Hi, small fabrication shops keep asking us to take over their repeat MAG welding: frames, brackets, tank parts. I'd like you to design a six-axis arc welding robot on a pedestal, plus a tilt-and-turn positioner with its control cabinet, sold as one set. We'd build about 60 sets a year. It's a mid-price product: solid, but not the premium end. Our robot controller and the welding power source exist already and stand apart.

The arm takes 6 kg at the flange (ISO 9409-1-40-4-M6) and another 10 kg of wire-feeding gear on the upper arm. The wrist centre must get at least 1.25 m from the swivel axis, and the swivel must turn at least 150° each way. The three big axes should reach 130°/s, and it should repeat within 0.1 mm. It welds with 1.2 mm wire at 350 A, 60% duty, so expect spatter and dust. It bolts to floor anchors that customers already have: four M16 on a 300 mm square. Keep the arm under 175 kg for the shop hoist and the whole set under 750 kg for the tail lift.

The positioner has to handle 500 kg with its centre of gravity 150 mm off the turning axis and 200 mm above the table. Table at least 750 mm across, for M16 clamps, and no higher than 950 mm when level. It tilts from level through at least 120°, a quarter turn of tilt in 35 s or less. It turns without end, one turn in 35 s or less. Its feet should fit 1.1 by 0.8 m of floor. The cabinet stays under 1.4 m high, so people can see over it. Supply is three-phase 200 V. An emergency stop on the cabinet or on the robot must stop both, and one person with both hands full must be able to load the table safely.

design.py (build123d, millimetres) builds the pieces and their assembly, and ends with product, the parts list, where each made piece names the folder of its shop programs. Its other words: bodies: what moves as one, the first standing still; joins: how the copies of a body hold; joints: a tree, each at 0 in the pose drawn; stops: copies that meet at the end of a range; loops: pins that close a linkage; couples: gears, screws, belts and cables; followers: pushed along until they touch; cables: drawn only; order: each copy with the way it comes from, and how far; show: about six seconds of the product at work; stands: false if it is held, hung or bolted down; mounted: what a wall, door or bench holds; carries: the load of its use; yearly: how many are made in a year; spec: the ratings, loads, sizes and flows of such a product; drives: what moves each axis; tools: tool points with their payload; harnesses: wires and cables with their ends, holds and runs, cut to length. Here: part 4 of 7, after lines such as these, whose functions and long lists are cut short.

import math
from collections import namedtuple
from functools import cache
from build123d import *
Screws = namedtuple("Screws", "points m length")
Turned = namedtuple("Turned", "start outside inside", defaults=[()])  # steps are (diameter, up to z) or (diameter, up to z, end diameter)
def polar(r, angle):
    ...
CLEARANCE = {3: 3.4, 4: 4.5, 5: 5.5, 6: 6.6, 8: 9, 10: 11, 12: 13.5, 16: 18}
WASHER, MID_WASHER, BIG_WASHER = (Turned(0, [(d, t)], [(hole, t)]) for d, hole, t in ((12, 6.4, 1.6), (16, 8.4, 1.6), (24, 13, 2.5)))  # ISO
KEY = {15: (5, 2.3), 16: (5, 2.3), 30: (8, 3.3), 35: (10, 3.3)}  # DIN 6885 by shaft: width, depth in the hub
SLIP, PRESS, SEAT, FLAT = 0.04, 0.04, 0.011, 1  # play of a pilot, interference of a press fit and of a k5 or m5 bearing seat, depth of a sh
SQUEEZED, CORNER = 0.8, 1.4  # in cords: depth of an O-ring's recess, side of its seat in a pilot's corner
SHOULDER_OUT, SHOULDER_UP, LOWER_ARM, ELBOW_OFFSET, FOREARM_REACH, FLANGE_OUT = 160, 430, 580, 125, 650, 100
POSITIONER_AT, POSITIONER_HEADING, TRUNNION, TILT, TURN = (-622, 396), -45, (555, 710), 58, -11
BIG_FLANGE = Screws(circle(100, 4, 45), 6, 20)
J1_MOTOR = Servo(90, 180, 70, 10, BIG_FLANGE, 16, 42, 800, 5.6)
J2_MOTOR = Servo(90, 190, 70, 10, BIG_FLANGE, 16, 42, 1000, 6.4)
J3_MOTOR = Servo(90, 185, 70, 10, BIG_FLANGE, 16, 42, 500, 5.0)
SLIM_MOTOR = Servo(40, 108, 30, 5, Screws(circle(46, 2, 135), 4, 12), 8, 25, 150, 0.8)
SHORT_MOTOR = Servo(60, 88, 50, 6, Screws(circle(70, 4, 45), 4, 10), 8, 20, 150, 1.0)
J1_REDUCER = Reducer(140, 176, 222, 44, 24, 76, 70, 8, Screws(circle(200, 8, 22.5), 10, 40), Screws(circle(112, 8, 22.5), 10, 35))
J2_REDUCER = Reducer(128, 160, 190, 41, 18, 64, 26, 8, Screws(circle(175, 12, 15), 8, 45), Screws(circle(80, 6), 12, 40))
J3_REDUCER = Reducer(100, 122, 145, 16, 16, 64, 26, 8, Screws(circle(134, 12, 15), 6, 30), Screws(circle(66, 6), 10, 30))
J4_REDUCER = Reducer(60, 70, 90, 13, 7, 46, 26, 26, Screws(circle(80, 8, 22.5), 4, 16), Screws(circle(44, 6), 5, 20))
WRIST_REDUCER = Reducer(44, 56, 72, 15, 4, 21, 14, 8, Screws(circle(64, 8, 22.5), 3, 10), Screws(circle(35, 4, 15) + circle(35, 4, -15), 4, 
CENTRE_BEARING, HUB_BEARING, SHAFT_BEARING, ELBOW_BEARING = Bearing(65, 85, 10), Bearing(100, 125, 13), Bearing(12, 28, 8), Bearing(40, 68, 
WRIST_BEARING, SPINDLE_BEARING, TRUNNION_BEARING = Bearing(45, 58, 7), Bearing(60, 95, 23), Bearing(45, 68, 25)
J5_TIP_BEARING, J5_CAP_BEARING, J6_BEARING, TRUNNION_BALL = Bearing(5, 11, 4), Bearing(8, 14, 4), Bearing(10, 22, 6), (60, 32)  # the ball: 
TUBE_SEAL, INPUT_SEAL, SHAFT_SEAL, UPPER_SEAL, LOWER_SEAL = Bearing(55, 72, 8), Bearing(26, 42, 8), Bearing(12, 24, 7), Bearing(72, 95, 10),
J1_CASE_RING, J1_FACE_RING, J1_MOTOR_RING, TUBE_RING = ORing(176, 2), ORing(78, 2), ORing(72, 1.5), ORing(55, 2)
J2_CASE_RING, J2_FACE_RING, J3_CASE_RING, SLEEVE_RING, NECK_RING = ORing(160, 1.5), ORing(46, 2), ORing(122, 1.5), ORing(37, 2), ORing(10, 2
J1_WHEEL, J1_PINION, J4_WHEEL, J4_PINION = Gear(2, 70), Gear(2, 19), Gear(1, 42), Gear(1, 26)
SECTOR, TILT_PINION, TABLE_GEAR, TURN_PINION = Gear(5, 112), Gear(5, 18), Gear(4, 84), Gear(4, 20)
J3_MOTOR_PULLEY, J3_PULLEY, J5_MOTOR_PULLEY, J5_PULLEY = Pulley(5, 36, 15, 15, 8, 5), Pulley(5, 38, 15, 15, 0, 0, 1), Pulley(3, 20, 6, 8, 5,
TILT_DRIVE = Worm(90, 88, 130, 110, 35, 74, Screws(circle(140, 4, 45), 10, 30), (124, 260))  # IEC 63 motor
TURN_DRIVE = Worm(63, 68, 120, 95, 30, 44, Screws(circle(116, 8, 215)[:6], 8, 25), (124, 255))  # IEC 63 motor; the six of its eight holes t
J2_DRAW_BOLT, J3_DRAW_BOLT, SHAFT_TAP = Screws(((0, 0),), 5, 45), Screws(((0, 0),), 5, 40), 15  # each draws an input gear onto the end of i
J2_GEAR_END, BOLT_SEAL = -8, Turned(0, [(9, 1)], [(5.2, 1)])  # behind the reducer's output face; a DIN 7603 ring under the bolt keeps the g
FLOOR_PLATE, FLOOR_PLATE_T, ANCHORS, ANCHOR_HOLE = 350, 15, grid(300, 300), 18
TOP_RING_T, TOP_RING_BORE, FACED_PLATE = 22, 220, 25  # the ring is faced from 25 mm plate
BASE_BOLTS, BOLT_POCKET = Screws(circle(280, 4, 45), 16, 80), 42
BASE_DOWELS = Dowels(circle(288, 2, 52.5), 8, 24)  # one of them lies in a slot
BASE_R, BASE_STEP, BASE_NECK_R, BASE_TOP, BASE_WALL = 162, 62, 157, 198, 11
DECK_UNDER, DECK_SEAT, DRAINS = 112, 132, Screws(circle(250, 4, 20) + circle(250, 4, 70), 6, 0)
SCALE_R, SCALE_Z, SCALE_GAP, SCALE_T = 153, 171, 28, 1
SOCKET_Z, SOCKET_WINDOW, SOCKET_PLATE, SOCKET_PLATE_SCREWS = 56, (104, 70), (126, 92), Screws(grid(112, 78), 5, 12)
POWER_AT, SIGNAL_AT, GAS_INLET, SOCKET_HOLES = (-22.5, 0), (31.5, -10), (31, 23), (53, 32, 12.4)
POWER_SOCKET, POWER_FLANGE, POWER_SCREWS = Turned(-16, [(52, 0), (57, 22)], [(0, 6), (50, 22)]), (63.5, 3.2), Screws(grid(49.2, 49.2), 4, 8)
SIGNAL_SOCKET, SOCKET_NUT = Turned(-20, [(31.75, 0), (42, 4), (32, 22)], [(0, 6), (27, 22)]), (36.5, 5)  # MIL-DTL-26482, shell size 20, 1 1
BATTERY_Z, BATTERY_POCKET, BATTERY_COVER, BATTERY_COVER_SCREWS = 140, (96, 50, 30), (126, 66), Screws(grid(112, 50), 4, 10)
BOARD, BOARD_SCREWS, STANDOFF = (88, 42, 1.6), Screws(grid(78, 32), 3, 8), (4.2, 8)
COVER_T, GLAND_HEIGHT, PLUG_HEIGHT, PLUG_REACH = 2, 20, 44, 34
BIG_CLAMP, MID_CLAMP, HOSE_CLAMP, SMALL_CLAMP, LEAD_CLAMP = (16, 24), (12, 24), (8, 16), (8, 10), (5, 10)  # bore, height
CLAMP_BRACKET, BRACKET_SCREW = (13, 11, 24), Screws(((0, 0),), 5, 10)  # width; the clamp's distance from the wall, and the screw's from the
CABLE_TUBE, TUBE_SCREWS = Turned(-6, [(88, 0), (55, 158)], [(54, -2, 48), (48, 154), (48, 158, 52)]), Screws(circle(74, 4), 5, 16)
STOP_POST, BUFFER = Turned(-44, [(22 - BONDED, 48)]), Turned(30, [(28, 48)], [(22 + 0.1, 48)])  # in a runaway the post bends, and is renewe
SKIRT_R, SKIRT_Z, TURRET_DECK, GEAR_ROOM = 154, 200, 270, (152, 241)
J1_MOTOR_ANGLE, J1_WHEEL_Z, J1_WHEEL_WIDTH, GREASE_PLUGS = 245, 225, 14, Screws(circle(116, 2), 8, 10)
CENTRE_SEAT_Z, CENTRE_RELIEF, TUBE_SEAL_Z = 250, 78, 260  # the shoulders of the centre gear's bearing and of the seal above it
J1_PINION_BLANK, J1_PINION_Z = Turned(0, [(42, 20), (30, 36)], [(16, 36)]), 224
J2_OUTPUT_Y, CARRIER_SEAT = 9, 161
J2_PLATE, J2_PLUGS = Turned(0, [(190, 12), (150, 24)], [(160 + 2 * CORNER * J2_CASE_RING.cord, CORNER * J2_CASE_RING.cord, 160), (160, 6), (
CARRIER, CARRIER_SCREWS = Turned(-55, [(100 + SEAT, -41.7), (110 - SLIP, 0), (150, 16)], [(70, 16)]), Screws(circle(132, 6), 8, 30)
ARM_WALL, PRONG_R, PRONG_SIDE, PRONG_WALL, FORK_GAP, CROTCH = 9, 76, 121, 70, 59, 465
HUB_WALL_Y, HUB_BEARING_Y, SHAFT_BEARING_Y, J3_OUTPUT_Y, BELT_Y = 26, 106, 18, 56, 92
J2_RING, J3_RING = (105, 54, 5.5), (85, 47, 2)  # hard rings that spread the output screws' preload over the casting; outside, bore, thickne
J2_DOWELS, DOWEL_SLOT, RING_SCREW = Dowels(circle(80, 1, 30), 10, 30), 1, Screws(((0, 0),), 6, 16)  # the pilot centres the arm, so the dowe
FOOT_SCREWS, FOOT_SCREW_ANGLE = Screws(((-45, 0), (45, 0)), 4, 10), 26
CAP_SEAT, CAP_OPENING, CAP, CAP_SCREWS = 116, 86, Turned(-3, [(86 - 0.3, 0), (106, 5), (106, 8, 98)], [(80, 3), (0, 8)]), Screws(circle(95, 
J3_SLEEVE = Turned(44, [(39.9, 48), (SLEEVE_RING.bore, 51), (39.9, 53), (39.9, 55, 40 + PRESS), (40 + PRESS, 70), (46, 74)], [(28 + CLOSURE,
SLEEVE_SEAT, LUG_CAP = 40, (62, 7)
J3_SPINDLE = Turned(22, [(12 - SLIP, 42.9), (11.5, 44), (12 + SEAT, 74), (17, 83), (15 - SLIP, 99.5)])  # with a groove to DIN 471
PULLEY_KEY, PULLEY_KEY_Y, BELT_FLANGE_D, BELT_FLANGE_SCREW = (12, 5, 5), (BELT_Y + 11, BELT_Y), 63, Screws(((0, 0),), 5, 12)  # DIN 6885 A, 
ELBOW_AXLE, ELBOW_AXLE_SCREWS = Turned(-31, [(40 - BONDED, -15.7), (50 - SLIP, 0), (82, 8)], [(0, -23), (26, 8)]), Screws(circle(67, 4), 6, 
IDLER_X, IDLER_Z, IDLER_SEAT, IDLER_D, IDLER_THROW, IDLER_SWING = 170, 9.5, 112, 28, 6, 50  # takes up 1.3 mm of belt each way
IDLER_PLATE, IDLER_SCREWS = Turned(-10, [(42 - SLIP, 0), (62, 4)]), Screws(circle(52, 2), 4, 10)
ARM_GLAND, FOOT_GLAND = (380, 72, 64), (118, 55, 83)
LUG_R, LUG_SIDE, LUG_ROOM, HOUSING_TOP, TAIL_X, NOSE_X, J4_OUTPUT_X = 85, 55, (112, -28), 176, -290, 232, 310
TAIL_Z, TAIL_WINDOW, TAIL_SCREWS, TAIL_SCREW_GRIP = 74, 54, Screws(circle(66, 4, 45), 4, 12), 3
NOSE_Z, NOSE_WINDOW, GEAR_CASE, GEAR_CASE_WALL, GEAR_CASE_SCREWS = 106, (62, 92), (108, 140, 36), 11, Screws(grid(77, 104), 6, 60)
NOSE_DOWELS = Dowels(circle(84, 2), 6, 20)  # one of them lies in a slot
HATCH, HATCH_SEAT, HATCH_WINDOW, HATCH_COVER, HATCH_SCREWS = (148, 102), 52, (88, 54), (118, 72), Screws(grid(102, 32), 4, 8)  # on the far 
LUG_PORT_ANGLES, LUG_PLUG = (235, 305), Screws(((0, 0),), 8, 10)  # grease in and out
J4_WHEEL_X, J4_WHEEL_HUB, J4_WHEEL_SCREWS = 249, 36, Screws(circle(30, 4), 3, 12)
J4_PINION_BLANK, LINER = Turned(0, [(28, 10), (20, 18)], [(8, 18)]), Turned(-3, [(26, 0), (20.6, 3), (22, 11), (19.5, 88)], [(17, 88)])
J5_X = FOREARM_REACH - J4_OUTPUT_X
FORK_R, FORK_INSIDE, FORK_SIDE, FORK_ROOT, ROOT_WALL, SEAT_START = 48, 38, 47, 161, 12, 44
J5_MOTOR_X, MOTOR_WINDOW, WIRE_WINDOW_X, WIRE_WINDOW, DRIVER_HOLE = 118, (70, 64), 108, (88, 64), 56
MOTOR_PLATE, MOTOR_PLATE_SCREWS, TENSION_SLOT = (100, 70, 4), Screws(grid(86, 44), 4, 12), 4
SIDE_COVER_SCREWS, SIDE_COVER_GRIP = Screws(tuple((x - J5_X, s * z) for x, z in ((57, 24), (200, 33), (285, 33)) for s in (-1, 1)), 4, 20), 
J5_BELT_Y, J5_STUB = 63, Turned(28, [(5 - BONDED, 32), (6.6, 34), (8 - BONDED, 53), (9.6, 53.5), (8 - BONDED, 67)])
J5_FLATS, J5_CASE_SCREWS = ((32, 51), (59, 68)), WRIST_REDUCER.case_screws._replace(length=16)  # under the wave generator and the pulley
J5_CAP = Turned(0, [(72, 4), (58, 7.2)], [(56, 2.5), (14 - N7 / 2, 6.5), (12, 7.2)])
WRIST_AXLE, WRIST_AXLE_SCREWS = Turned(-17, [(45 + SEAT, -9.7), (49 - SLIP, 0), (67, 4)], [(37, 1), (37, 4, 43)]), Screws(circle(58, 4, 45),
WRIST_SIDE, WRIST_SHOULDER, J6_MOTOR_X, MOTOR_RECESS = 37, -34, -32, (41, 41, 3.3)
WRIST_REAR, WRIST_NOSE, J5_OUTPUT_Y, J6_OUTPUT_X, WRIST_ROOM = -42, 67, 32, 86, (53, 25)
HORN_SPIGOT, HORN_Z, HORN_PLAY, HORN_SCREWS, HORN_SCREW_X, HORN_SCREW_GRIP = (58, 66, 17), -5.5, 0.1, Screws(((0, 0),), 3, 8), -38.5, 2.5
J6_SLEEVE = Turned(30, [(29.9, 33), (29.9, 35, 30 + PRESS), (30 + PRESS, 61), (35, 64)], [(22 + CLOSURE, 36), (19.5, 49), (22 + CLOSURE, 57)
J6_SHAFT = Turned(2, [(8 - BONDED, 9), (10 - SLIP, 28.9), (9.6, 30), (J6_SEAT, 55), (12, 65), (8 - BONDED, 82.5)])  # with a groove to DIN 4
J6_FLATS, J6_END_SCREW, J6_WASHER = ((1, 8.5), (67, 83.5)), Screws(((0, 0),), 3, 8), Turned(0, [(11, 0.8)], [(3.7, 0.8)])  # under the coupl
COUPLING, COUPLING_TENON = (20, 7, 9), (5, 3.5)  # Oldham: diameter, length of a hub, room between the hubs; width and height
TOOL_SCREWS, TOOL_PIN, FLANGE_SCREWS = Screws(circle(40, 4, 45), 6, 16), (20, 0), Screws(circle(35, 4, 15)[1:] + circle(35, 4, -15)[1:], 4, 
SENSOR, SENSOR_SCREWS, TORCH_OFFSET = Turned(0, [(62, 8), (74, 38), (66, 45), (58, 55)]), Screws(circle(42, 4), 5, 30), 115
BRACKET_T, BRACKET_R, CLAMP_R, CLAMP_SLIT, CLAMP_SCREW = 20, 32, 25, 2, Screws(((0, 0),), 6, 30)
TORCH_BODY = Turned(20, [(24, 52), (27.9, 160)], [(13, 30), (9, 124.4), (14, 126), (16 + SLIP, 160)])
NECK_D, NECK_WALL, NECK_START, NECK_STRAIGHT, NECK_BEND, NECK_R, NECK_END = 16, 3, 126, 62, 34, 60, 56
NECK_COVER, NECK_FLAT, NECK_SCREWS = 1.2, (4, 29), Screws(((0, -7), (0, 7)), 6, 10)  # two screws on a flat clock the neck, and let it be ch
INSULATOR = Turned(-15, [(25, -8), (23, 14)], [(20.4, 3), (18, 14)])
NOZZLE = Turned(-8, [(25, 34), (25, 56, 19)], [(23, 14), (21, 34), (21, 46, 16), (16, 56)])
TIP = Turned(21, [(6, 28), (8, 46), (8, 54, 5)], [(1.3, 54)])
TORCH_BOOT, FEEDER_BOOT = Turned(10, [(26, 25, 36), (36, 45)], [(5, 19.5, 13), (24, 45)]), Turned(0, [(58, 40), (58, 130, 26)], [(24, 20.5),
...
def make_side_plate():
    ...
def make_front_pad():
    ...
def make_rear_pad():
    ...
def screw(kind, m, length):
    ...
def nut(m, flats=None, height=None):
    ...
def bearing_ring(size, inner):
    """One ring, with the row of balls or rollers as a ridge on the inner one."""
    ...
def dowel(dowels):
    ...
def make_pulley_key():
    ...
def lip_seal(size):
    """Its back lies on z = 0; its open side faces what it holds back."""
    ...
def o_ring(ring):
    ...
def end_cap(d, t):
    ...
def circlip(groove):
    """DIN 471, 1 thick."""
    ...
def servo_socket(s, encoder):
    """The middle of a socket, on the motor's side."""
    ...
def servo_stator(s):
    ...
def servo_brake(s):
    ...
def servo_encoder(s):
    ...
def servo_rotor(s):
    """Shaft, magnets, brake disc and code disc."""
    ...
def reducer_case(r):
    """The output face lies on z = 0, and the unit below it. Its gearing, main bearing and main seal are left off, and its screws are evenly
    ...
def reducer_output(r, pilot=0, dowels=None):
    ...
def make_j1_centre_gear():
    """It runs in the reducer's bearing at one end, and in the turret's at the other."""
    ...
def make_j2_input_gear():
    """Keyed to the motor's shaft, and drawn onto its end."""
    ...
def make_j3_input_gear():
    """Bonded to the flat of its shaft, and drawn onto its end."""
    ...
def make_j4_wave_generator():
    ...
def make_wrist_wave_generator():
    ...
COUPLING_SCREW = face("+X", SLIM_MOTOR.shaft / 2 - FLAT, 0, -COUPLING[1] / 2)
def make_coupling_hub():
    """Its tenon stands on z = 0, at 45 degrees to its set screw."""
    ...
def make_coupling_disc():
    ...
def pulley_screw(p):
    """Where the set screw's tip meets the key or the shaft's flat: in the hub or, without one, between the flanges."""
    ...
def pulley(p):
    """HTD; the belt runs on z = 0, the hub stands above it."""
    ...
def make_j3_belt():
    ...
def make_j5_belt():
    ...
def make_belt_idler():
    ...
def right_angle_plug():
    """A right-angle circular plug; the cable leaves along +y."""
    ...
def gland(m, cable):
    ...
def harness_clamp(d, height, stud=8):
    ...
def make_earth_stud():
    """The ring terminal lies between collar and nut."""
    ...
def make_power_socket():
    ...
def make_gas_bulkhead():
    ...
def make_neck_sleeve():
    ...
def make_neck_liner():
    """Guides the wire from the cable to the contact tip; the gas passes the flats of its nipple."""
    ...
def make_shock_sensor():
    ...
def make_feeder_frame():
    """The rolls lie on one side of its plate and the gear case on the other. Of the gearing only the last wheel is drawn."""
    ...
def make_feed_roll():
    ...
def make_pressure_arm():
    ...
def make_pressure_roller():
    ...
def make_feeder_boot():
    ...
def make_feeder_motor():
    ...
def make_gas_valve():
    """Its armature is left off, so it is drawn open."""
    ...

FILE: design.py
def hinge_half(barrel, side):
    """A lift-off hinge about z: the knuckle below z = 0 with its leaf on side 1, the socket above."""
    with BuildPart() as half:
        turned(barrel)
        block(Pos(1.25 - HINGE_OUT, 9 * side, barrel.start), 2.5, 16, 40)
    return half.part


def make_handle_rose():
    with BuildPart() as rose:
        turned(Turned(-14, [(22, 0), (40, 4), (40, 10, 30)], [(10.1, 10)]), 0)
        prism(lift(-14), [(0, 0), *(polar(9.5, a) for a in (-15, 25, 65, 105))], 4.1, CUT)  # a quarter turn for the handle's lug
    return rose.part


def make_handle():
    with BuildPart() as handle:
        turned(Turned(-LATCH_DEPTH, [(16, -14.1), (10, 10.1), (24, 30)]), 0)
        prism(lift(-14.1), [(0, 0), polar(7.8, -15), polar(7.8, 15)], 4)
        slab(Pos(0, -42, 20), 18, 104, 10, 8)
        bore(lift(30), 15, 1)  # the key cylinder
        block(lift(22), 2, 8, 8, CUT)
        block(face("-Z", z=-LATCH_DEPTH), 7, 7, 2.8)
        bore(face("-Z", z=-LATCH_DEPTH - 3), 5, 12)
    return handle.part


def make_latch_cam():
    """Its ramps draw the door onto the gasket."""
    with BuildPart() as cam:
        slab(Pos(-26), 76, 20, 3, 6)
        front = cam.faces().sort_by(Axis.Z)[0]
        chamfer(front.edges(), *LATCH_RAMP, reference=front)
        block(Pos(), 7, 7, 3, CUT)
    return cam.part


@cache
def operator(steps, grip=0):
    """The front of a 22 mm control, with its threaded barrel behind the door."""
    with BuildPart() as head:
        turned(Turned(-16, [(22, 0), (30, 5), *steps]))
        if grip:
            slab(lift(5), 9, 36, grip, 3)
    return head.part


def make_contact_block():
    with BuildPart() as body:
        block(Pos(), 30, 42, CONTACT_DEPTH)
        spotface(Pos(), 22, 16)
    return body.part


def switch_body(size):
    with BuildPart() as body:
        block(Pos(), *size)
        spotface(Pos(), 22, 16)
    return body.part


def make_mode_key():
    with BuildPart() as head:
        add(operator(((28, 18),)))
        slab(face("+X", -1, 0, 29), 22, 24, 2, 6)
    return head.part


def make_shoulder_screw():
    with BuildPart() as piece:
        turned(SHOULDER_SCREW, 0.3)
        block(lift(SHOULDER_SCREW.outside[-1][1] - 1.6), 1.6, 14, 2, CUT)
    return piece.part


def clip_ring(size):
    return Pos(0, CLIP_REACH, size[0] / 2 + size[1])


def p_clip(size):
    """About its stud, with its ring along x."""
    (d, band), ring = size, clip_ring(size) * face("+X", CLIP_WIDTH / 2)
    with BuildPart() as clip:
        slab(Pos(0, (CLIP_REACH - CLIP_WIDTH / 2) / 2), CLIP_WIDTH, CLIP_REACH + CLIP_WIDTH / 2, SHEET, 3)
        boss(ring * lift(-CLIP_WIDTH), d + 2 * band, CLIP_WIDTH)
        bore(ring, d, CLIP_WIDTH)
        bore(lift(SHEET), CLEARANCE[6], SHEET)
    return clip.part


def make_duct():
    """The fingers at its ends are broken out, where the ducts meet."""
    (length, width, depth, wall), (slot, pitch, foot) = DUCT, DUCT_SLOTS
    with BuildPart() as duct:
        block(Pos(), length, width, depth - wall)
        block(lift(wall), length, width - 2 * wall, depth, CUT)
        with Locations(lift(foot)), GridLocations(pitch, 0, length // pitch - 1, 1):
            Box(slot, width, depth, align=UP, mode=CUT)
        for s in (-1, 1):
            block(Pos(s * length / 2, 0, foot), 2 * pitch, width, depth, CUT)
        clear(DUCT_SCREWS, lift(wall), wall)
    return duct.part


def make_duct_lid():
    length, width, depth, wall = DUCT
    with BuildPart() as lid:
        block(lift(depth - wall), length, width, wall)
        for s in (-1, 1):
            block(Pos(0, s * (width - 3 * wall) / 2, depth - 3 * wall), length, wall, 2 * wall)
    return lid.part


def make_door_gasket():
    """A hollow frame on the inside of the door, which the lips of shell, floor and roof press from 21.5 to 20 mm."""
    (w, _, h), (width, height, wall) = CABINET_SIZE, GASKET
    outside, middle = (w - 2 * GASKET_IN, h - DOOR_Z - 2 * GASKET_IN), face("+Y", w / 2, SHEET, (h + DOOR_Z) / 2)
    with BuildPart() as gasket:
        for inset, mode in ((0, Mode.ADD), (wall, CUT)):
            with BuildSketch(Plane(middle * lift(inset))) as frame:
                RectangleRounded(*(size - 2 * inset for size in outside), 20 - inset)
                RectangleRounded(*(size - 2 * (width - inset) for size in outside), 20 - width + inset, mode=CUT)
            extrude(frame.sketch, height - 2 * inset, mode=mode)
    return gasket.part


def make_din_rail():
    with BuildPart() as rail:
        half = [(13.5, 0), (13.5, 6.5), (17.5, 6.5), (17.5, 7.5), (12.5, 7.5), (12.5, 1)]
        prism(face("+X", -RAIL_LENGTH / 2), half + [(-y, z) for y, z in half[::-1]], RAIL_LENGTH)
        clear(RAIL_SCREWS, lift(1), 1)
    return rail.part


def switchgear(name):
    w, h, depth = SWITCHGEAR[name][2:]
    with BuildPart() as unit:
        block(lift(3), w, h, 0.7 * depth)
        block(lift(3), w, 0.55 * h, depth)
        block(lift(3), w, 28, 4.5, CUT)
        block(lift(6.5), w, 35, 1, CUT)
    return unit.part


def make_foot_switch():
    """A pedal under a domed hood, which falls away from its mouth."""
    with BuildPart() as switch:
        lofted(Plane.YZ, PEDAL_ROWS, lean=0)
        lofted(Plane.YZ, [(x, y0 + 4, y1 - 4, z0 + 4, z1 - 4, corner - 4) for x, y0, y1, z0, z1, corner in PEDAL_ROWS[:3]], CUT, lean=0)
        split(bisect_by=Plane.XY)
        slab(Pos(45), 90, 93, 6, 2)
        prism(face("-Y", y=36), [(6, 6), (90, 6), (90, 14), (6, 28, 4)], 72)
        boss(PEDAL_LEAD * lift(-26), 18, 26)
    return switch.part


# ---------------------------------------------------------------- places

def meshed(wheel_at, wheel, small, angle):
    """The pinion's place in the wheel's plane, turned so that their teeth mesh."""
    return wheel_at * Pos(*polar(centres(wheel, small), angle)) * spin(angle + 180 + (angle * wheel.teeth - 180) / small.teeth)


def hub_screw(blank):
    """Where a pinion's set screw meets the key or the flat."""
    d = blank.inside[0][0]
    return face("+X", d / 2 + (KEY[d][1] - 0.2 if d in KEY else -FLAT), 0, (blank.outside[0][1] + blank.outside[1][1]) / 2)


J1_UNIT, J2_UNIT, J3_UNIT = BASE * face("-Z", z=DECK_SEAT), TURRET * shoulder("+Y", J2_OUTPUT_Y), ELBOW * face("+Y", y=J3_OUTPUT_Y)
J4_UNIT, J5_UNIT, J6_UNIT = FOREARM * face("+X"), FOREARM * face("-Y", J5_X, J5_OUTPUT_Y), WRIST * face("+X", J6_OUTPUT_X)
J2_AXIS, J3_AXIS, J5_AXIS = ARM * face("+Y"), ARM * face("+Y", LOWER_ARM), FOREARM * face("+Y", J5_X)
J6_AXIS, CENTRE_BEARING_AT = WRIST * face("+X"), TURRET * lift(CENTRE_SEAT_Z - CENTRE_BEARING.width)
J6_BEARINGS = [J6_AXIS * lift(z) for z in (J6_SLEEVE.start, J6_SLEEVE.inside[1][1])]
COUPLING_HUBS = [J6_AXIS * lift(J6_SHAFT.start - COUPLING[2]), J6_AXIS * lift(J6_SHAFT.start) * FLIP]
J6_WASHER_AT, BOLT_SEAL_AT = J6_AXIS * lift(J6_SHAFT.outside[-1][1] + 0.5), J2_UNIT * lift(J2_GEAR_END)
CLAMP_BRACKETS = [FOREARM * ROOT_BRACKET, WRIST * WRIST_BRACKET]
BASE_SOCKETS = [BASE * SOCKET_FACE * Pos(x, y, COVER_T) for x, y in (POWER_AT, SIGNAL_AT, GAS_INLET)]
J4_CASE, J4_WHEEL_AT = ELBOW * face("+X", NOSE_X, 0, ELBOW_OFFSET), ELBOW * face("+X", J4_WHEEL_X, 0, ELBOW_OFFSET)
J1_MESH, J4_MESH = meshed(TURRET, J1_WHEEL, J1_PINION, J1_MOTOR_ANGLE), meshed(J4_CASE, J4_WHEEL, J4_PINION, 270)
J2_PLATE_AT, CARRIER_AT = TURRET * shoulder("-Y", J2_SEAT - J2_REDUCER.thick), TURRET * shoulder("+Y", CARRIER_SEAT)
M1 = TURRET * face("-Z", *J1_MOTOR_AT, TURRET_DECK) * spin(90)
M2 = TURRET * shoulder("+Y", J2_SEAT - J2_REDUCER.thick - J2_PLATE.outside[-1][1])
M3 = TURRET * shoulder("-Y", CARRIER_SEAT + CARRIER.outside[-1][1]) * spin(180)
M4 = J4_CASE * Pos(0, -centres(J4_WHEEL, J4_PINION)) * spin(90)
M5, M6 = FOREARM * face("+Y", J5_MOTOR_X, FORK_SIDE), WRIST * face("+X", J6_MOTOR_X) * spin(180)
J1_PINION_AT, J4_PINION_AT = J1_MESH * lift(J1_PINION_Z), J4_MESH * lift(J4_WHEEL_X + 9 - NOSE_X) * FLIP
J3_PULLEYS = [J2_AXIS * lift(BELT_Y), J3_AXIS * lift(BELT_Y)]
J5_PULLEYS = [FOREARM * face("-Y", x, J5_BELT_Y) for x in (J5_MOTOR_X, J5_X)]
SHAFT_BEARINGS = [J2_AXIS * lift(SHAFT_BEARING_Y), J3_AXIS * lift(J3_SLEEVE.start), J3_AXIS * lift(J3_SLEEVE.inside[2][1])]
PULLEY_KEYS = [axis * key_seat(y) for axis, y in zip((J2_AXIS, J3_AXIS), PULLEY_KEY_Y)]
BELT_FLANGE_AT, J5_CAP_AT = J3_PULLEYS[1] * lift(J3_PULLEY.belt / 2 + 0.5), FOREARM * FORK_FACES[0] * lift(WRIST_REDUCER.thick)
J5_TIP_BEARING_AT, J5_CAP_BEARING_AT = J5_AXIS * lift(J5_STUB.start), J5_CAP_AT * lift(J5_CAP.inside[0][1])
ELBOW_AXLE_AT, ELBOW_BEARING_AT = ARM * face("-Y", LOWER_ARM, -PRONG_WALL), J3_AXIS * lift(1 - LUG_SIDE)
PLUGS = [at * servo_socket(s, encoder) * spin(turn) for at, s, turns in ((M1, J1_MOTOR, (-110, -140)), (M2, J2_MOTOR, (215, 150)), (M3, J3_MOTOR, (145, 140))) for encoder, turn in enumerate(turns)]
BOARD_AT = BASE * BATTERY_FACE * lift(COVER_T - STANDOFF[1]) * FLIP
ARM_GLANDS = [ARM * Pos(*FOOT_GLAND), ARM * Pos(*ARM_GLAND), ELBOW * TAIL_GLANDS[0]]
STAY_AT = ELBOW * face("-Y", *STAY_FOOT, HOUSING_TOP - 14)
SECTOR_AT, PIVOTS = HEAD * face("-Y", y=HEAD_END + HEAD_END_T), [HEAD * face(way, y=s * SIDE_Y) for way, s in SIDES]
TILT_MESH, TURN_MESH = meshed(SECTOR_AT, SECTOR, TILT_PINION, PINION_ANGLE + TILT), meshed(TABLE, TABLE_GEAR, TURN_PINION, TURN_PINION_ANGLE - TURN)
TILT_PLATE_SEAT = FRAME * face("-Y", TILT_PINION_AT[0], TILT_BRACKET_Y, TILT_PINION_AT[1])
TILT_UNIT, TURN_UNIT = TILT_PLATE_SEAT * lift(PLATE_T) * FLIP * spin(180), HEAD * Pos(*TURN_PINION_AT, BEAM[1] / 2) * spin(TURN_SKEW)
DRIVE_PINIONS = [TILT_MESH * lift(-1), TURN_MESH * lift(TABLE_GEAR_BLANK.outside[0][1]) * FLIP]
SPINDLE_BEARINGS = [HEAD * lift(CARTRIDGE.inside[3][1]), HEAD * lift(CARTRIDGE.inside[1][1])]
TRUNNION_BEARINGS = [at * lift(TRUNNION_BOSS.inside[0][1] - TRUNNION_BEARING.width / 2) for at in PIVOTS]
LIMIT_SWITCHES = [FRAME * SWITCH_AT, FRAME * SWITCH_AT * lift(2 * SWITCH[2]) * FLIP]
SECTOR_BRUSHES = [FRAME * trunnion("-Y", SIDE_Y) * spin(a) for a in SECTOR_BRUSH_ANGLES]
PANEL_AT = CABINET * face("-Y", CABINET_SIZE[0] / 2, PANEL_Y, PANEL_Z)
RAILS = [PANEL_AT * Pos(0, z - PANEL_Z, SHEET) for z in RAIL_Z]
GEAR_AT = {name: RAILS[rail] * Pos(x - CABINET_SIZE[0] / 2) for name, (x, rail, *_) in SWITCHGEAR.items()}
HINGES, DOOR_STAY_AT = [CABINET * Pos(HINGE_XY) * lift(z) for z in HINGE_Z], CABINET * DOOR_EYE * spin(180)
DUCTS, CLIPS = [PANEL_AT * at for at in PANEL_DUCTS], [PANEL_AT * at for at in PANEL_CLIPS] + [CABINET * DOOR_CLIP]
PANEL_TIES = [PANEL_AT * on_panel(*at) for at in PANEL_TIE_AT]
DOOR_TIES = [CABINET * face("+Y", x, SHEET, z) * spin(a) for x, z, a in DOOR_TIE_AT]
FRAME_TIES = [FRAME * face("+Y", x, -SIDE_Y, z) * spin(a) for x, z, a in FRAME_TIE_AT]
SHELL_TIES = [CABINET * face("+Y", x, CABINET_SIZE[1], z) * spin(a) for x, z, a in SHELL_TIE_AT]
TIES = {"Equipment plate": PANEL_TIES, "Door": DOOR_TIES, "Side plate": FRAME_TIES, "Cabinet shell": SHELL_TIES}
CLINCH_STUDS = [PANEL_AT * PANEL_EARTH, CABINET * SHELL_EARTH, CABINET * DOOR_EARTH]
TILT_BRACKET_AT, LEVELLERS = FRAME * face("-Y", y=TILT_BRACKET_Y + PLATE_T), [FRAME * Pos(LEVELLER[0], s * sum(PAD_Y) / 2) for s in (-1, 1)]
WALL_GLANDS = [FRAME * at for at in FRAME_GLANDS] + [CABINET * at for at in SHELL_GLANDS]

# Screws: the body that carries them, their pattern, the faces under their heads and, if not ISO 4762, their standard.
# On arm and positioner, screws, studs and set screws go in with medium thread-locker, and the grease plugs with thread sealant.
# The reducers' screws are of class 12.9; J2's output screws are tightened to 129 N m (55 kN), J3's to 74 N m (38 kN).
SCREWS = {
    "Base bolt": ("ground", BASE_BOLTS, [BASE * lift(BASE_STEP)]),
    "J1 output screw": ("ground", J1_REDUCER.output_screws, [BASE * face("-Z", z=DECK_UNDER)]),
    "Cable tube screw": ("ground", TUBE_SCREWS, [BASE * face("-Z", z=DECK_UNDER + CABLE_TUBE.start)]),
    "Socket plate screw": ("ground", SOCKET_PLATE_SCREWS, [BASE * SOCKET_FACE * lift(COVER_T)]),
    "Power socket screw": ("ground", POWER_SCREWS, [BASE_SOCKETS[0] * lift(POWER_FLANGE[1])]),
    "Battery cover screw": ("ground", BATTERY_COVER_SCREWS, [BASE * BATTERY_FACE * lift(COVER_T)]),
    "Board screw": ("ground", BOARD_SCREWS, [BOARD_AT * lift(BOARD[2])]),
    "J1 case screw": ("turret", J1_REDUCER.case_screws, [J1_UNIT * lift(-J1_REDUCER.front)]),
    "J1 motor screw": ("turret", BIG_FLANGE, [M1 * FLIP * lift(J1_MOTOR.flange)]),
    "J1 grease plug": ("turret", GREASE_PLUGS, [TURRET * lift(TURRET_DECK)], "ISO4026"),
    "J2 grease plug": ("turret", J2_PLUGS, [J2_PLATE_AT * lift(J2_PLATE.outside[1][1])], "ISO4026"),
    "J3 grease plug": ("elbow housing", LUG_PLUG, [ELBOW * at * lift(-1.5) for at in LUG_PORTS], "ISO4026"),
    **{f"{name} plug": (body, SERVICE_HOLES[name][0], [link * at * lift(-0.5) for at in SERVICE_HOLES[name][2]], "ISO4026") for name, body, link in (
        ("Turret", "turret", TURRET), ("Lower arm", "lower arm", ARM), ("Elbow housing", "elbow housing", ELBOW), ("Forearm", "forearm", FOREARM), ("Wrist body", "wrist", WRIST))},
    "J2 case screw": ("turret", J2_REDUCER.case_screws, [J2_PLATE_AT * lift(J2_PLATE.outside[0][1])]),
    "J2 motor screw": ("turret", BIG_FLANGE, [M2 * FLIP * lift(J2_MOTOR.flange)]),
    "Carrier screw": ("turret", CARRIER_SCREWS, [CARRIER_AT * lift(CARRIER.outside[-1][1])]),
    "J3 motor screw": ("turret", BIG_FLANGE, [M3 * FLIP * lift(J3_MOTOR.flange)]),
    "J2 output screw": ("lower arm", J2_REDUCER.output_screws, [J2_AXIS * lift(HUB_WALL_Y + J2_RING[2])]),
    "J3 output screw": ("lower arm", J3_REDUCER.output_screws, [J3_AXIS * lift(PRONG_WALL + J3_RING[2])]),
    "Elbow axle screw": ("lower arm", ELBOW_AXLE_SCREWS, [ELBOW_AXLE_AT * lift(ELBOW_AXLE.outside[-1][1])]),
    "Cap screw": ("lower arm", CAP_SCREWS, [ARM * at * lift(4) for at in CAPS]),
    "Idler screw": ("lower arm", IDLER_SCREWS, [ARM * IDLER_AT * lift(4)]),
    "Foot cover screw": ("lower arm", FOOT_SCREWS, [ARM * at * lift(COVER_T) for at in FOOT_SEATS], "ISO7380"),
    "Ring screw": ("lower arm", RING_SCREW, [ARM * RING_SCREW_AT * lift(J2_RING[2])]),
    "Belt flange screw": ("J3 input", BELT_FLANGE_SCREW, [BELT_FLANGE_AT * lift(COVER_T)]),
    "J2 draw bolt": ("J2 rotor", J2_DRAW_BOLT, [BOLT_SEAL_AT * lift(BOLT_SEAL.outside[0][1])]),
    "J3 draw bolt": ("J3 input", J3_DRAW_BOLT, [J3_AXIS * lift(J3_OUTPUT_Y - J3_REDUCER.length) * FLIP]),
    "J6 end screw": ("J6 rotor", J6_END_SCREW, [J6_WASHER_AT * lift(J6_WASHER.outside[0][1])]),
    **{f"{name} bracket screw": (body, BRACKET_SCREW, [at * BRACKET_FOOT * lift(COVER_T)]) for name, body, at in zip(("Root", "Wrist"), ("forearm", "wrist"), CLAMP_BRACKETS)},
    "J3 case screw": ("elbow housing", J3_REDUCER.case_screws, [J3_UNIT * lift(-J3_REDUCER.front)]),
    "Gear case screw": ("elbow housing", GEAR_CASE_SCREWS, [ELBOW * face("+X", J4_SEAT - 10, 0, NOSE_Z)]),
    "J4 case screw": ("elbow housing", J4_REDUCER.case_screws, [J4_UNIT * lift(-J4_REDUCER.front)]),

    "J4 motor screw": ("elbow housing", SLIM_MOTOR.screws, [M4 * FLIP * spin(90) * lift(SLIM_MOTOR.flange)]),
    "Hatch screw": ("elbow housing", HATCH_SCREWS, [ELBOW * HATCH_AT * lift(COVER_T)], "ISO7380"),
    "Tail cover screw": ("elbow housing", TAIL_SCREWS, [ELBOW * TAIL_AT * lift(TAIL_SCREW_GRIP)]),
    "Feeder plate screw": ("elbow housing", FEEDER_PLATE_SCREWS, [ELBOW * FEEDER_FOOT * lift(WASHER.outside[0][1])]),
    "Feeder screw": ("elbow housing", FEEDER_SCREWS, [ELBOW * FEEDER_FOOT * FLIP * lift(FEEDER_SCREW_GRIP + WASHER.outside[0][1])]),
    "Feeder motor screw": ("elbow housing", FEEDER_MOTOR_SCREWS, [FEEDER * FEEDER_MOTOR_AT * FLIP]),
    "J4 wheel screw": ("J4 input", J4_WHEEL_SCREWS, [J4_WHEEL_AT * FLIP]),
    "J4 output screw": ("forearm", J4_REDUCER.output_screws, [J4_UNIT * lift(ROOT_WALL)]),
    "J5 case screw": ("forearm", J5_CASE_SCREWS, [J5_CAP_AT * lift(J5_CAP.outside[0][1])]),
    "J5 motor screw": ("forearm", SHORT_MOTOR.screws, [M5 * FLIP * lift(SHORT_MOTOR.flange)]),
    "Motor plate screw": ("forearm", MOTOR_PLATE_SCREWS, [M5 * lift(MOTOR_PLATE[2])]),
    "Wrist axle screw": ("forearm", WRIST_AXLE_SCREWS, [FOREARM * FORK_FACES[1] * lift(4)]),
    "Side cover screw": ("forearm", SIDE_COVER_SCREWS, [FOREARM * at * lift(SIDE_COVER_GRIP) for at in FORK_FACES]),
    "J5 output screw": ("wrist", WRIST_REDUCER.output_screws, [WRIST * face("-Y", y=WRIST_ROOM[1])]),
    "J6 case screw": ("wrist", WRIST_REDUCER.case_screws, [J6_UNIT * lift(-WRIST_REDUCER.front)]),
    "J6 motor screw": ("wrist", SLIM_MOTOR.screws, [M6 * FLIP * spin(90) * lift(SLIM_MOTOR.flange)]),
    "Horn screw": ("wrist", HORN_SCREWS, [WRIST * at for at in HORN_SEATS], "ISO7380"),
    "Flange screw": ("tool", FLANGE_SCREWS, [TOOL * lift(-7)]),
    "Sensor screw": ("tool", TOOL_SCREWS, [TOOL * lift(8)]),
    "Bracket screw": ("tool", SENSOR_SCREWS, [TOOL * lift(SENSOR.outside[-1][1] + BRACKET_T)]),
    "Clamp screw": ("tool", CLAMP_SCREW, [TOOL * lift(SENSOR.outside[-1][1]) * CLAMP_SEAT]),
    "Neck screw": ("tool", NECK_SCREWS, [TORCH * NECK_SEAT], "ISO4026"),
    "Tilt drive screw": ("ground", TILT_DRIVE.screws, [TILT_UNIT * lift(PLATE_T)], "ISO10642"),
    "Tilt plate screw": ("ground", TILT_PLATE_SCREWS, [TILT_PLATE_SEAT * lift(PLATE_T + BIG_WASHER.outside[0][1])]),
    "Guard screw": ("ground", PINION_GUARD_SCREWS, [TILT_BRACKET_AT * PINION_GUARD_SEAT * lift(COVER_T)]),
    "Sector brush screw": ("ground", SECTOR_BRUSH_SCREWS, [at * FLIP * lift(PLATE_T) for at in SECTOR_BRUSHES]),
    "Rear cover screw": ("ground", REAR_COVER_SCREWS, [FRAME * REAR_HATCH_AT * lift(COVER_T)]),
    "Switch screw": ("ground", SWITCH_SCREWS, [FRAME * SWITCH_AT * lift(2 * SWITCH[2])]),
    "Turn drive screw": ("head", TURN_DRIVE.screws, [TURN_UNIT * lift(PLATE_T + MID_WASHER.outside[0][1])]),
    "Cartridge screw": ("head", CARTRIDGE_SCREWS, [HEAD * lift(CARTRIDGE.outside[1][1])]),
    "Hood screw": ("head", GUARD_SCREW, [HEAD * at for at in GUARD_SEATS]),
    "Brush screw": ("head", BRUSH_SCREWS, [HEAD * BRUSH_AT * lift(8)]),
    "Cam screw": ("head", CAM_SCREW, [PIVOTS[1] * lift(TRUNNION_PIN.outside[-1][1] + 2 * CAM[2])]),
    "Faceplate screw": ("table", FACEPLATE_SCREWS, [TABLE * lift(FACEPLATE_Z + FACEPLATE_T)], "ISO10642"),
    "Panel screw": ("ground", PANEL_SCREWS, [PANEL_AT * lift(SHEET)]),
    "Latch screw": ("handle", Screws(((0, 0),), 5, 10), [CABINET * HANDLE * FLIP * lift(LATCH_DEPTH + 3)]),
    "Rail screw": ("ground", RAIL_SCREWS, [at * lift(1) for at in RAILS]),
    "Duct screw": ("ground", DUCT_SCREWS, [at * lift(DUCT[3]) for at in DUCTS], "ISO7380"),
}
# Set screws: body, thread, length, the place of the tip
SET_SCREWS = {
    "J1 pinion screw": ("J1 rotor", 5, 5, J1_PINION_AT * hub_screw(J1_PINION_BLANK)),
    "J3 lower pulley screw": ("J3 rotor", 5, 5, J3_PULLEYS[0] * pulley_screw(J3_MOTOR_PULLEY)),
    "J4 pinion screw": ("J4 rotor", 4, 6, J4_PINION_AT * hub_screw(J4_PINION_BLANK)),
    "J5 motor pulley screw": ("J5 rotor", 3, 5, J5_PULLEYS[0] * pulley_screw(J5_MOTOR_PULLEY)),
    "J5 pulley screw": ("J5 input", 3, 8, J5_PULLEYS[1] * pulley_screw(J5_PULLEY)),
    "J6 motor hub screw": ("J6 rotor", 4, 6, COUPLING_HUBS[0] * COUPLING_SCREW),
    "J6 shaft screw": ("J6 rotor", 4, 6, COUPLING_HUBS[1] * COUPLING_SCREW),
    "Tilt pinion screw": ("tilt pinion", 6, 8, DRIVE_PINIONS[0] * hub_screw(TILT_PINION_BLANK)),
    "Turn pinion screw": ("turn pinion", 6, 8, DRIVE_PINIONS[1] * hub_screw(TURN_PINION_BLANK)),
}


def screwed(name):
    if name in SET_SCREWS:
        _, m, length, tip = SET_SCREWS[name]
        return [tip * lift(length) * screw("ISO4026", m, length)]
    _, s, faces, *kind = SCREWS[name]
    return [seat * screw(*kind or ["ISO4762"], s.m, s.length) for at in faces for seat in seats(s, at)]


def sealed(at, ring):
    return at * lift(-SQUEEZED * ring.cord / 2) * o_ring(ring)


def each(places, piece):
    return [at * piece for at in places]


if __name__ == "__main__":
    assembly = Compound(children=[
        PEDESTAL * make_floor_plate(),  # Floor plate-1
        PEDESTAL * lift(FLOOR_PLATE_T) * make_pedestal_tube(),  # Pedestal tube-1
        BASE * lift(-TOP_RING_T) * make_pedestal_ring(),  # Pedestal ring-1
        *each(seats(BASE_DOWELS, BASE * lift(-BASE_DOWELS.length / 2)), dowel(BASE_DOWELS)),  # Base dowel
        BASE * make_base(),  # Base-1
        BASE * lift(SCALE_Z) * make_swivel_scale(),  # Swivel scale-1
        BASE * SOCKET_FACE * make_socket_plate(),  # Socket plate-1
        BASE_SOCKETS[0] * make_power_socket(),  # Power socket-1
        *each(seats(POWER_SCREWS, BASE_SOCKETS[0] * FLIP * lift(COVER_T)), lathe_piece(CLINCH_NUT, edge=0)),  # Power socket nut
        BASE_SOCKETS[1] * lathe_piece(SIGNAL_SOCKET),  # Signal socket-1
        BASE_SOCKETS[1] * FLIP * lift(COVER_T) * spin(90) * nut(SIGNAL_SOCKET.outside[0][0], *SOCKET_NUT),  # Socket nut-1
        BASE_SOCKETS[2] * make_gas_bulkhead(),  # Gas bulkhead-1
        BASE_SOCKETS[2] * FLIP * lift(COVER_T) * nut(12),  # Bulkhead nut-1
        BASE * BATTERY_FACE * make_battery_cover(),  # Battery cover-1
        *each(seats(BOARD_SCREWS, BOARD_AT * lift(-STANDOFF[1])), lathe_piece(Turned(0, [STANDOFF], [(3, STANDOFF[1])]), edge=0)),  # Standoff
        BOARD_AT * make_battery_board(),  # Battery board-1
        BASE * STOP_POST_AT * make_stop_post(),  # Stop post-1
        BASE * STOP_POST_AT * lathe_piece(BUFFER),  # Stop buffer-1
        BASE * lift(DECK_UNDER) * make_cable_tube(),  # Cable tube-1
        *each([BASE * BASE_CLAMP, TURRET * TURRET_CLAMP, HEAD * BEAM_CLAMPS[1], FRAME * WALL_CLAMPS[1]], harness_clamp(*BIG_CLAMP)),  # Harness clamp
        *each([TURRET * at for at in DECK_CLAMPS], harness_clamp(*HOSE_CLAMP)),  # Deck clamp
        BASE * BASE_EARTH * make_earth_stud(),  # Earth stud-1
        sealed(BASE * face("-Z", z=DECK_UNDER), TUBE_RING),  # Tube O-ring-1
        sealed(BASE * lift(DECK_SEAT), J1_FACE_RING),  # J1 face O-ring-1
        sealed(TURRET * face("-Z", z=SKIRT_Z), J1_CASE_RING),  # J1 case O-ring-1
        sealed(M1 * FLIP, J1_MOTOR_RING),  # J1 spigot O-ring-1
        sealed(J2_PLATE_AT * FLIP, J2_CASE_RING),  # J2 case O-ring-1
        sealed(ARM * face("-Y", y=J2_OUTPUT_Y), J2_FACE_RING),  # J2 face O-ring-1
        sealed(ELBOW * face("+Y", y=J3_SEAT), J3_CASE_RING),  # J3 case O-ring-1
        J3_AXIS * lift(J3_SLEEVE.outside[0][1] + 1.5) * o_ring(SLEEVE_RING),  # Sleeve O-ring-1
        sealed(TORCH * lift(NECK_START), NECK_RING),  # Neck O-ring-1
        J1_UNIT * reducer_case(J1_REDUCER),  # J1 reducer case-1
        J1_UNIT * reducer_output(J1_REDUCER),  # J1 reducer carrier-1
        J1_UNIT * make_j1_centre_gear(),  # J1 centre gear-1
        CENTRE_BEARING_AT * bearing_ring(CENTRE_BEARING, True),  # Centre bearing inner-1
        CENTRE_BEARING_AT * bearing_ring(CENTRE_BEARING, False),  # Centre bearing outer-1
        TURRET * make_turret(),  # Turret-1
        TURRET * lift(TUBE_SEAL_Z) * FLIP * lip_seal(TUBE_SEAL),  # J1 lip seal-1
        M1 * servo_stator(J1_MOTOR),  # J1 motor stator-1
        M1 * servo_brake(J1_MOTOR),  # J1 motor brake-1
        M1 * servo_encoder(J1_MOTOR),  # J1 motor encoder-1
        J1_MESH * lift(TURRET_DECK) * FLIP * servo_rotor(J1_MOTOR),  # J1 motor rotor-1
        J1_PINION_AT * make_j1_pinion(),  # J1 pinion-1
        J2_UNIT * reducer_case(J2_REDUCER),  # J2 reducer case-1
        J2_AXIS * lift(J2_OUTPUT_Y) * reducer_output(J2_REDUCER, dowels=J2_DOWELS),  # J2 reducer carrier-1
        *each(seats(J2_DOWELS, J2_AXIS * lift(J2_OUTPUT_Y - J2_DOWELS.length / 2)), dowel(J2_DOWELS)),  # J2 dowel
        J2_UNIT * make_j2_input_gear(),  # J2 input gear-1
        BOLT_SEAL_AT * lathe_piece(BOLT_SEAL, edge=0),  # Draw bolt seal-1
        J2_PLATE_AT * make_j2_motor_plate(),  # J2 motor plate-1
        J2_PLATE_AT * lift(J2_PLATE.inside[2][1] + INPUT_SEAL.width) * FLIP * lip_seal(INPUT_SEAL),  # J2 lip seal-1
        M2 * servo_stator(J2_MOTOR),  # J2 motor stator-1
        M2 * servo_brake(J2_MOTOR),  # J2 motor brake-1
        M2 * servo_encoder(J2_MOTOR),  # J2 motor encoder-1
        M2 * servo_rotor(J2_MOTOR),  # J2 motor rotor-1
        CARRIER_AT * make_j3_motor_carrier(),  # J3 motor carrier-1
        M3 * servo_stator(J3_MOTOR),  # J3 motor stator-1
        M3 * servo_brake(J3_MOTOR),  # J3 motor brake-1
        M3 * servo_encoder(J3_MOTOR),  # J3 motor encoder-1
        J2_AXIS * lift(CARRIER_SEAT + CARRIER.outside[-1][1]) * FLIP * servo_rotor(J3_MOTOR),  # J3 motor rotor-1
        *each(PLUGS[::2], right_angle_plug()),  # Motor plug
        *each(PLUGS[1::2], right_angle_plug()),  # Encoder plug
        ARM * make_lower_arm(),  # Lower arm-1
        J2_AXIS * lift(HUB_WALL_Y) * make_j2_washer_ring(),  # J2 washer ring-1
        J3_AXIS * lift(PRONG_WALL) * make_j3_washer_ring(),  # J3 washer ring-1
        J2_AXIS * lift(HUB_BEARING_Y) * bearing_ring(HUB_BEARING, True),  # Hub bearing inner-1
        J2_AXIS * lift(HUB_BEARING_Y) * bearing_ring(HUB_BEARING, False),  # Hub bearing outer-1
        *each(SHAFT_BEARINGS, bearing_ring(SHAFT_BEARING, True)),  # Shaft bearing inner
        *each(SHAFT_BEARINGS, bearing_ring(SHAFT_BEARING, False)),  # Shaft bearing outer
        J2_AXIS * make_j3_drive_shaft(),  # J3 drive shaft-1
        *each(PULLEY_KEYS, make_pulley_key()),  # Pulley key
        J3_PULLEYS[0] * pulley(J3_MOTOR_PULLEY),  # J3 motor pulley-1
        J3_PULLEYS[1] * pulley(J3_PULLEY),  # J3 pulley-1
        BELT_FLANGE_AT * make_belt_flange(),  # Belt flange-1
        J3_PULLEYS[0] * make_j3_belt(),  # J3 belt-1
        ARM * IDLER_AT * make_idler_plate(),  # Idler plate-1
        ARM * IDLER_AT * Pos(IDLER_THROW) * make_belt_idler(),  # Belt idler-1
        ARM * make_foot_cover(),  # Foot cover-1
        ARM_GLANDS[0] * gland(25, 12.5),  # Foot gland-1
        *each(ARM_GLANDS[1:], gland(25, 20.5)),  # Conduit gland
        *each([ARM * at for at in CAPS], make_elbow_cap()),  # Elbow cap
        J3_AXIS * make_j3_bearing_sleeve(),  # J3 bearing sleeve-1
        J3_AXIS * lift(J3_SLEEVE.inside[1][1]) * FLIP * lip_seal(SHAFT_SEAL),  # J3 lip seal-1
        J3_AXIS * make_j3_input_shaft(),  # J3 input shaft-1
        J3_AXIS * lift(J3_SLEEVE.start - 1) * circlip(J3_SPINDLE.outside[1][0]),  # Shaft circlip-1
        J3_UNIT * reducer_case(J3_REDUCER),  # J3 reducer case-1
        J3_AXIS * lift(J3_OUTPUT_Y) * reducer_output(J3_REDUCER, 40.1),  # J3 reducer carrier-1
        J3_AXIS * lift(J3_OUTPUT_Y) * make_j3_input_gear(),  # J3 input gear-1
        ELBOW_AXLE_AT * make_elbow_axle(),  # Elbow axle-1
        ELBOW_BEARING_AT * bearing_ring(ELBOW_BEARING, True),  # Elbow bearing inner-1
        ELBOW_BEARING_AT * bearing_ring(ELBOW_BEARING, False),  # Elbow bearing outer-1
        ELBOW * make_elbow_housing(),  # Elbow housing-1
        ELBOW * face("-Y", y=LUG_ROOM[1] - LUG_CAP[1]) * end_cap(*LUG_CAP),  # Lug cap-1
        *each(seats(NOSE_DOWELS, ELBOW * face("+X", NOSE_X - NOSE_DOWELS.length / 2, 0, NOSE_Z)), dowel(NOSE_DOWELS)),  # Nose dowel
        ELBOW * TAIL_AT * make_tail_cover(),  # Tail cover-1
        ELBOW * HATCH_AT * make_hatch_cover(),  # Hatch cover-1
        *each(CLAMP_BRACKETS, make_clamp_bracket()),  # Clamp bracket

        *each([ELBOW * HOUSING_CLAMP, CLAMP_BRACKETS[0] * BRACKET_CLAMP], harness_clamp(*SMALL_CLAMP)),  # Wrist harness clamp
        *each([FOREARM * FOREARM_CLAMP, CLAMP_BRACKETS[1] * BRACKET_CLAMP], harness_clamp(*LEAD_CLAMP)),  # J6 lead clamp
        *each([at * BRACKET_CLAMP * FLIP * lift(COVER_T) for at in CLAMP_BRACKETS], nut(6)),  # Clamp nut
        ELBOW * TAIL_GLANDS[1] * gland(20, 9),  # Feeder gland-1
        J4_CASE * make_j4_gear_case(),  # J4 gear case-1
        J4_CASE * make_cable_liner(),  # Cable liner-1
        J4_UNIT * reducer_case(J4_REDUCER),  # J4 reducer case-1
        J4_UNIT * reducer_output(J4_REDUCER),  # J4 reducer output-1
        J4_UNIT * make_j4_wave_generator(),  # J4 wave generator-1
        J4_WHEEL_AT * make_j4_wheel(),  # J4 wheel-1
        J4_PINION_AT * make_j4_pinion(),  # J4 pinion-1
        *each([M4, M6], servo_stator(SLIM_MOTOR)),  # Wrist motor stator
        *each([M4, M6], servo_brake(SLIM_MOTOR)),  # Wrist motor brake
        *each([M4, M6], servo_encoder(SLIM_MOTOR)),  # Wrist motor encoder
        *each([J4_MESH, J6_AXIS * lift(J6_MOTOR_X)], servo_rotor(SLIM_MOTOR)),  # Wrist motor rotor
        FOREARM * make_forearm(),  # Forearm-1
        FOREARM * face("+X", FORK_ROOT) * end_cap(DRIVER_HOLE, 7),  # Hole plug-1
        *each([FOREARM * at for at in FORK_FACES], make_side_cover()),  # Side cover
        M5 * make_j5_motor_plate(),  # J5 motor plate-1
        M5 * spin(90) * servo_stator(SHORT_MOTOR),  # J5 motor stator-1
        M5 * spin(90) * servo_brake(SHORT_MOTOR),  # J5 motor brake-1
        M5 * spin(90) * servo_encoder(SHORT_MOTOR),  # J5 motor encoder-1
        M5 * servo_rotor(SHORT_MOTOR),  # J5 motor rotor-1
        J5_PULLEYS[0] * pulley(J5_MOTOR_PULLEY),  # J5 motor pulley-1
        J5_PULLEYS[1] * pulley(J5_PULLEY),  # J5 pulley-1
        J5_PULLEYS[0] * make_j5_belt(),  # J5 belt-1
        J5_AXIS * make_j5_input_shaft(),  # J5 input shaft-1
        J5_CAP_AT * make_j5_bearing_cap(),  # J5 bearing cap-1
        J5_CAP_BEARING_AT * bearing_ring(J5_CAP_BEARING, True),  # J5 cap bearing inner-1
        J5_CAP_BEARING_AT * bearing_ring(J5_CAP_BEARING, False),  # J5 cap bearing outer-1
        J5_TIP_BEARING_AT * bearing_ring(J5_TIP_BEARING, True),  # J5 tip bearing inner-1
        J5_TIP_BEARING_AT * bearing_ring(J5_TIP_BEARING, False),  # J5 tip bearing outer-1
        *each([J5_UNIT, J6_UNIT], reducer_case(WRIST_REDUCER)),  # Wrist reducer case
        *each([WRIST * face("-Y", y=J5_OUTPUT_Y), J6_UNIT], reducer_output(WRIST_REDUCER)),  # Wrist reducer output
        *each([J5_UNIT, J6_UNIT], make_wrist_wave_generator()),  # Wrist wave generator
        FOREARM * FORK_FACES[1] * make_wrist_axle(),  # Wrist axle-1
        J5_AXIS * lift(-WRIST_SIDE) * bearing_ring(WRIST_BEARING, True),  # Wrist bearing inner-1
        J5_AXIS * lift(-WRIST_SIDE) * bearing_ring(WRIST_BEARING, False),  # Wrist bearing outer-1
        WRIST * make_wrist_body(),  # Wrist body-1
        WRIST * make_motor_horn(),  # Motor horn-1
        J6_AXIS * make_j6_bearing_sleeve(),  # J6 bearing sleeve-1
        *each(J6_BEARINGS, bearing_ring(J6_BEARING, True)),  # J6 bearing inner
        *each(J6_BEARINGS, bearing_ring(J6_BEARING, False)),  # J6 bearing outer
        J6_AXIS * lift(J6_SLEEVE.inside[2][1]) * lip_seal(SHAFT_SEAL),  # J6 lip seal-1
        J6_AXIS * make_j6_drive_shaft(),  # J6 drive shaft-1
        J6_AXIS * lift(J6_SLEEVE.start - 1) * circlip(J6_SHAFT.outside[2][0]),  # J6 circlip-1
        J6_WASHER_AT * lathe_piece(J6_WASHER, edge=0),  # J6 end washer-1
        *each(COUPLING_HUBS, make_coupling_hub()),  # Coupling hub
        COUPLING_HUBS[0] * make_coupling_disc(),  # Coupling disc-1
        TOOL * make_tool_flange(),  # Tool flange-1
        TOOL * make_shock_sensor(),  # Shock sensor-1
        TOOL * lift(SENSOR.outside[-1][1]) * make_torch_bracket(),  # Torch bracket-1
        TORCH * make_torch_body(),  # Torch body-1
        TORCH * make_torch_sleeve(),  # Torch sleeve-1
        TORCH * lathe_piece(TORCH_BOOT),  # Torch boot-1
        TORCH * lift(NECK_START) * spin(-90) * face("-Y") * make_torch_neck(),  # Torch neck-1
        TORCH * lift(TORCH_BODY.outside[-1][1]) * spin(-90) * face("-Y") * make_neck_sleeve(),  # Neck sleeve-1
        TORCH * lift(TORCH_BODY.start) * spin(-90) * face("-Y") * make_neck_liner(),  # Neck liner-1
        NECK_TIP * make_gas_diffuser(),  # Gas diffuser-1
        NECK_TIP * lathe_piece(INSULATOR, edge=0.3),  # Nozzle insulator-1
        NECK_TIP * lathe_piece(TIP, edge=0),  # Contact tip-1
        NECK_TIP * lathe_piece(NOZZLE, edge=0.3),  # Gas nozzle-1
        ELBOW * Pos(FEEDER_PLATE_X, 0, HOUSING_TOP) * make_feeder_plate(),  # Feeder plate-1
        ELBOW * Pos(FEEDER_PLATE_X, 0, HOUSING_TOP) * FEEDER_CLAMP * harness_clamp(*HOSE_CLAMP),  # Hose clamp-1
        *each(seats(FEEDER_PLATE_SCREWS, ELBOW * FEEDER_FOOT) + seats(FEEDER_SCREWS, ELBOW * FEEDER_FOOT * FLIP * lift(FEEDER_SCREW_GRIP)), lathe_piece(WASHER, edge=0)),  # Washer
        ELBOW * FEEDER_FOOT * make_feeder_frame(),  # Feeder frame-1
        FEEDER * ROLL_AT * make_feed_roll(),  # Feed roll-1
        FEEDER * make_pressure_arm(),  # Pressure arm-1
        FEEDER * ROLLER_AT * make_pressure_roller(),  # Pressure roller-1
        FEEDER * make_feeder_motor(),  # Feeder motor-1
        FEEDER * make_gas_valve(),  # Gas valve-1
        FEEDER * OUTLET * make_feeder_boot(),  # Feeder boot-1
        FEEDER * face("+X") * lathe_piece(TORCH_LINER, edge=0.3),  # Torch liner-1
        STAY_AT * make_cable_stay(),  # Cable stay-1
        ELBOW * Pos(*STAY_FOOT, HOUSING_TOP) * nut(STAY_D),  # Stay nut-1
        *each([FRAME * face("-Y", y=y) for y in (-SIDE_Y, SIDE_Y + PLATE_T)], make_side_plate()),  # Side plate
        *each([FRAME * Pos(sum(FRONT_PAD) / 2, s * sum(PAD_Y) / 2) for s in (-1, 1)], make_front_pad()),  # Front pad
        *each([FRAME * Pos(sum(REAR_PAD) / 2, s * sum(PAD_Y) / 2) * spin(90 - 90 * s) for s in (-1, 1)], make_rear_pad()),  # Rear pad
        *each([at * lift(LEVELLER[2]) for at in LEVELLERS], screw("ISO4026", *LEVELLER[1:])),  # Levelling screw
        *each([at * lift(PLATE_T) for at in LEVELLERS], nut(LEVELLER[1])),  # Levelling nut
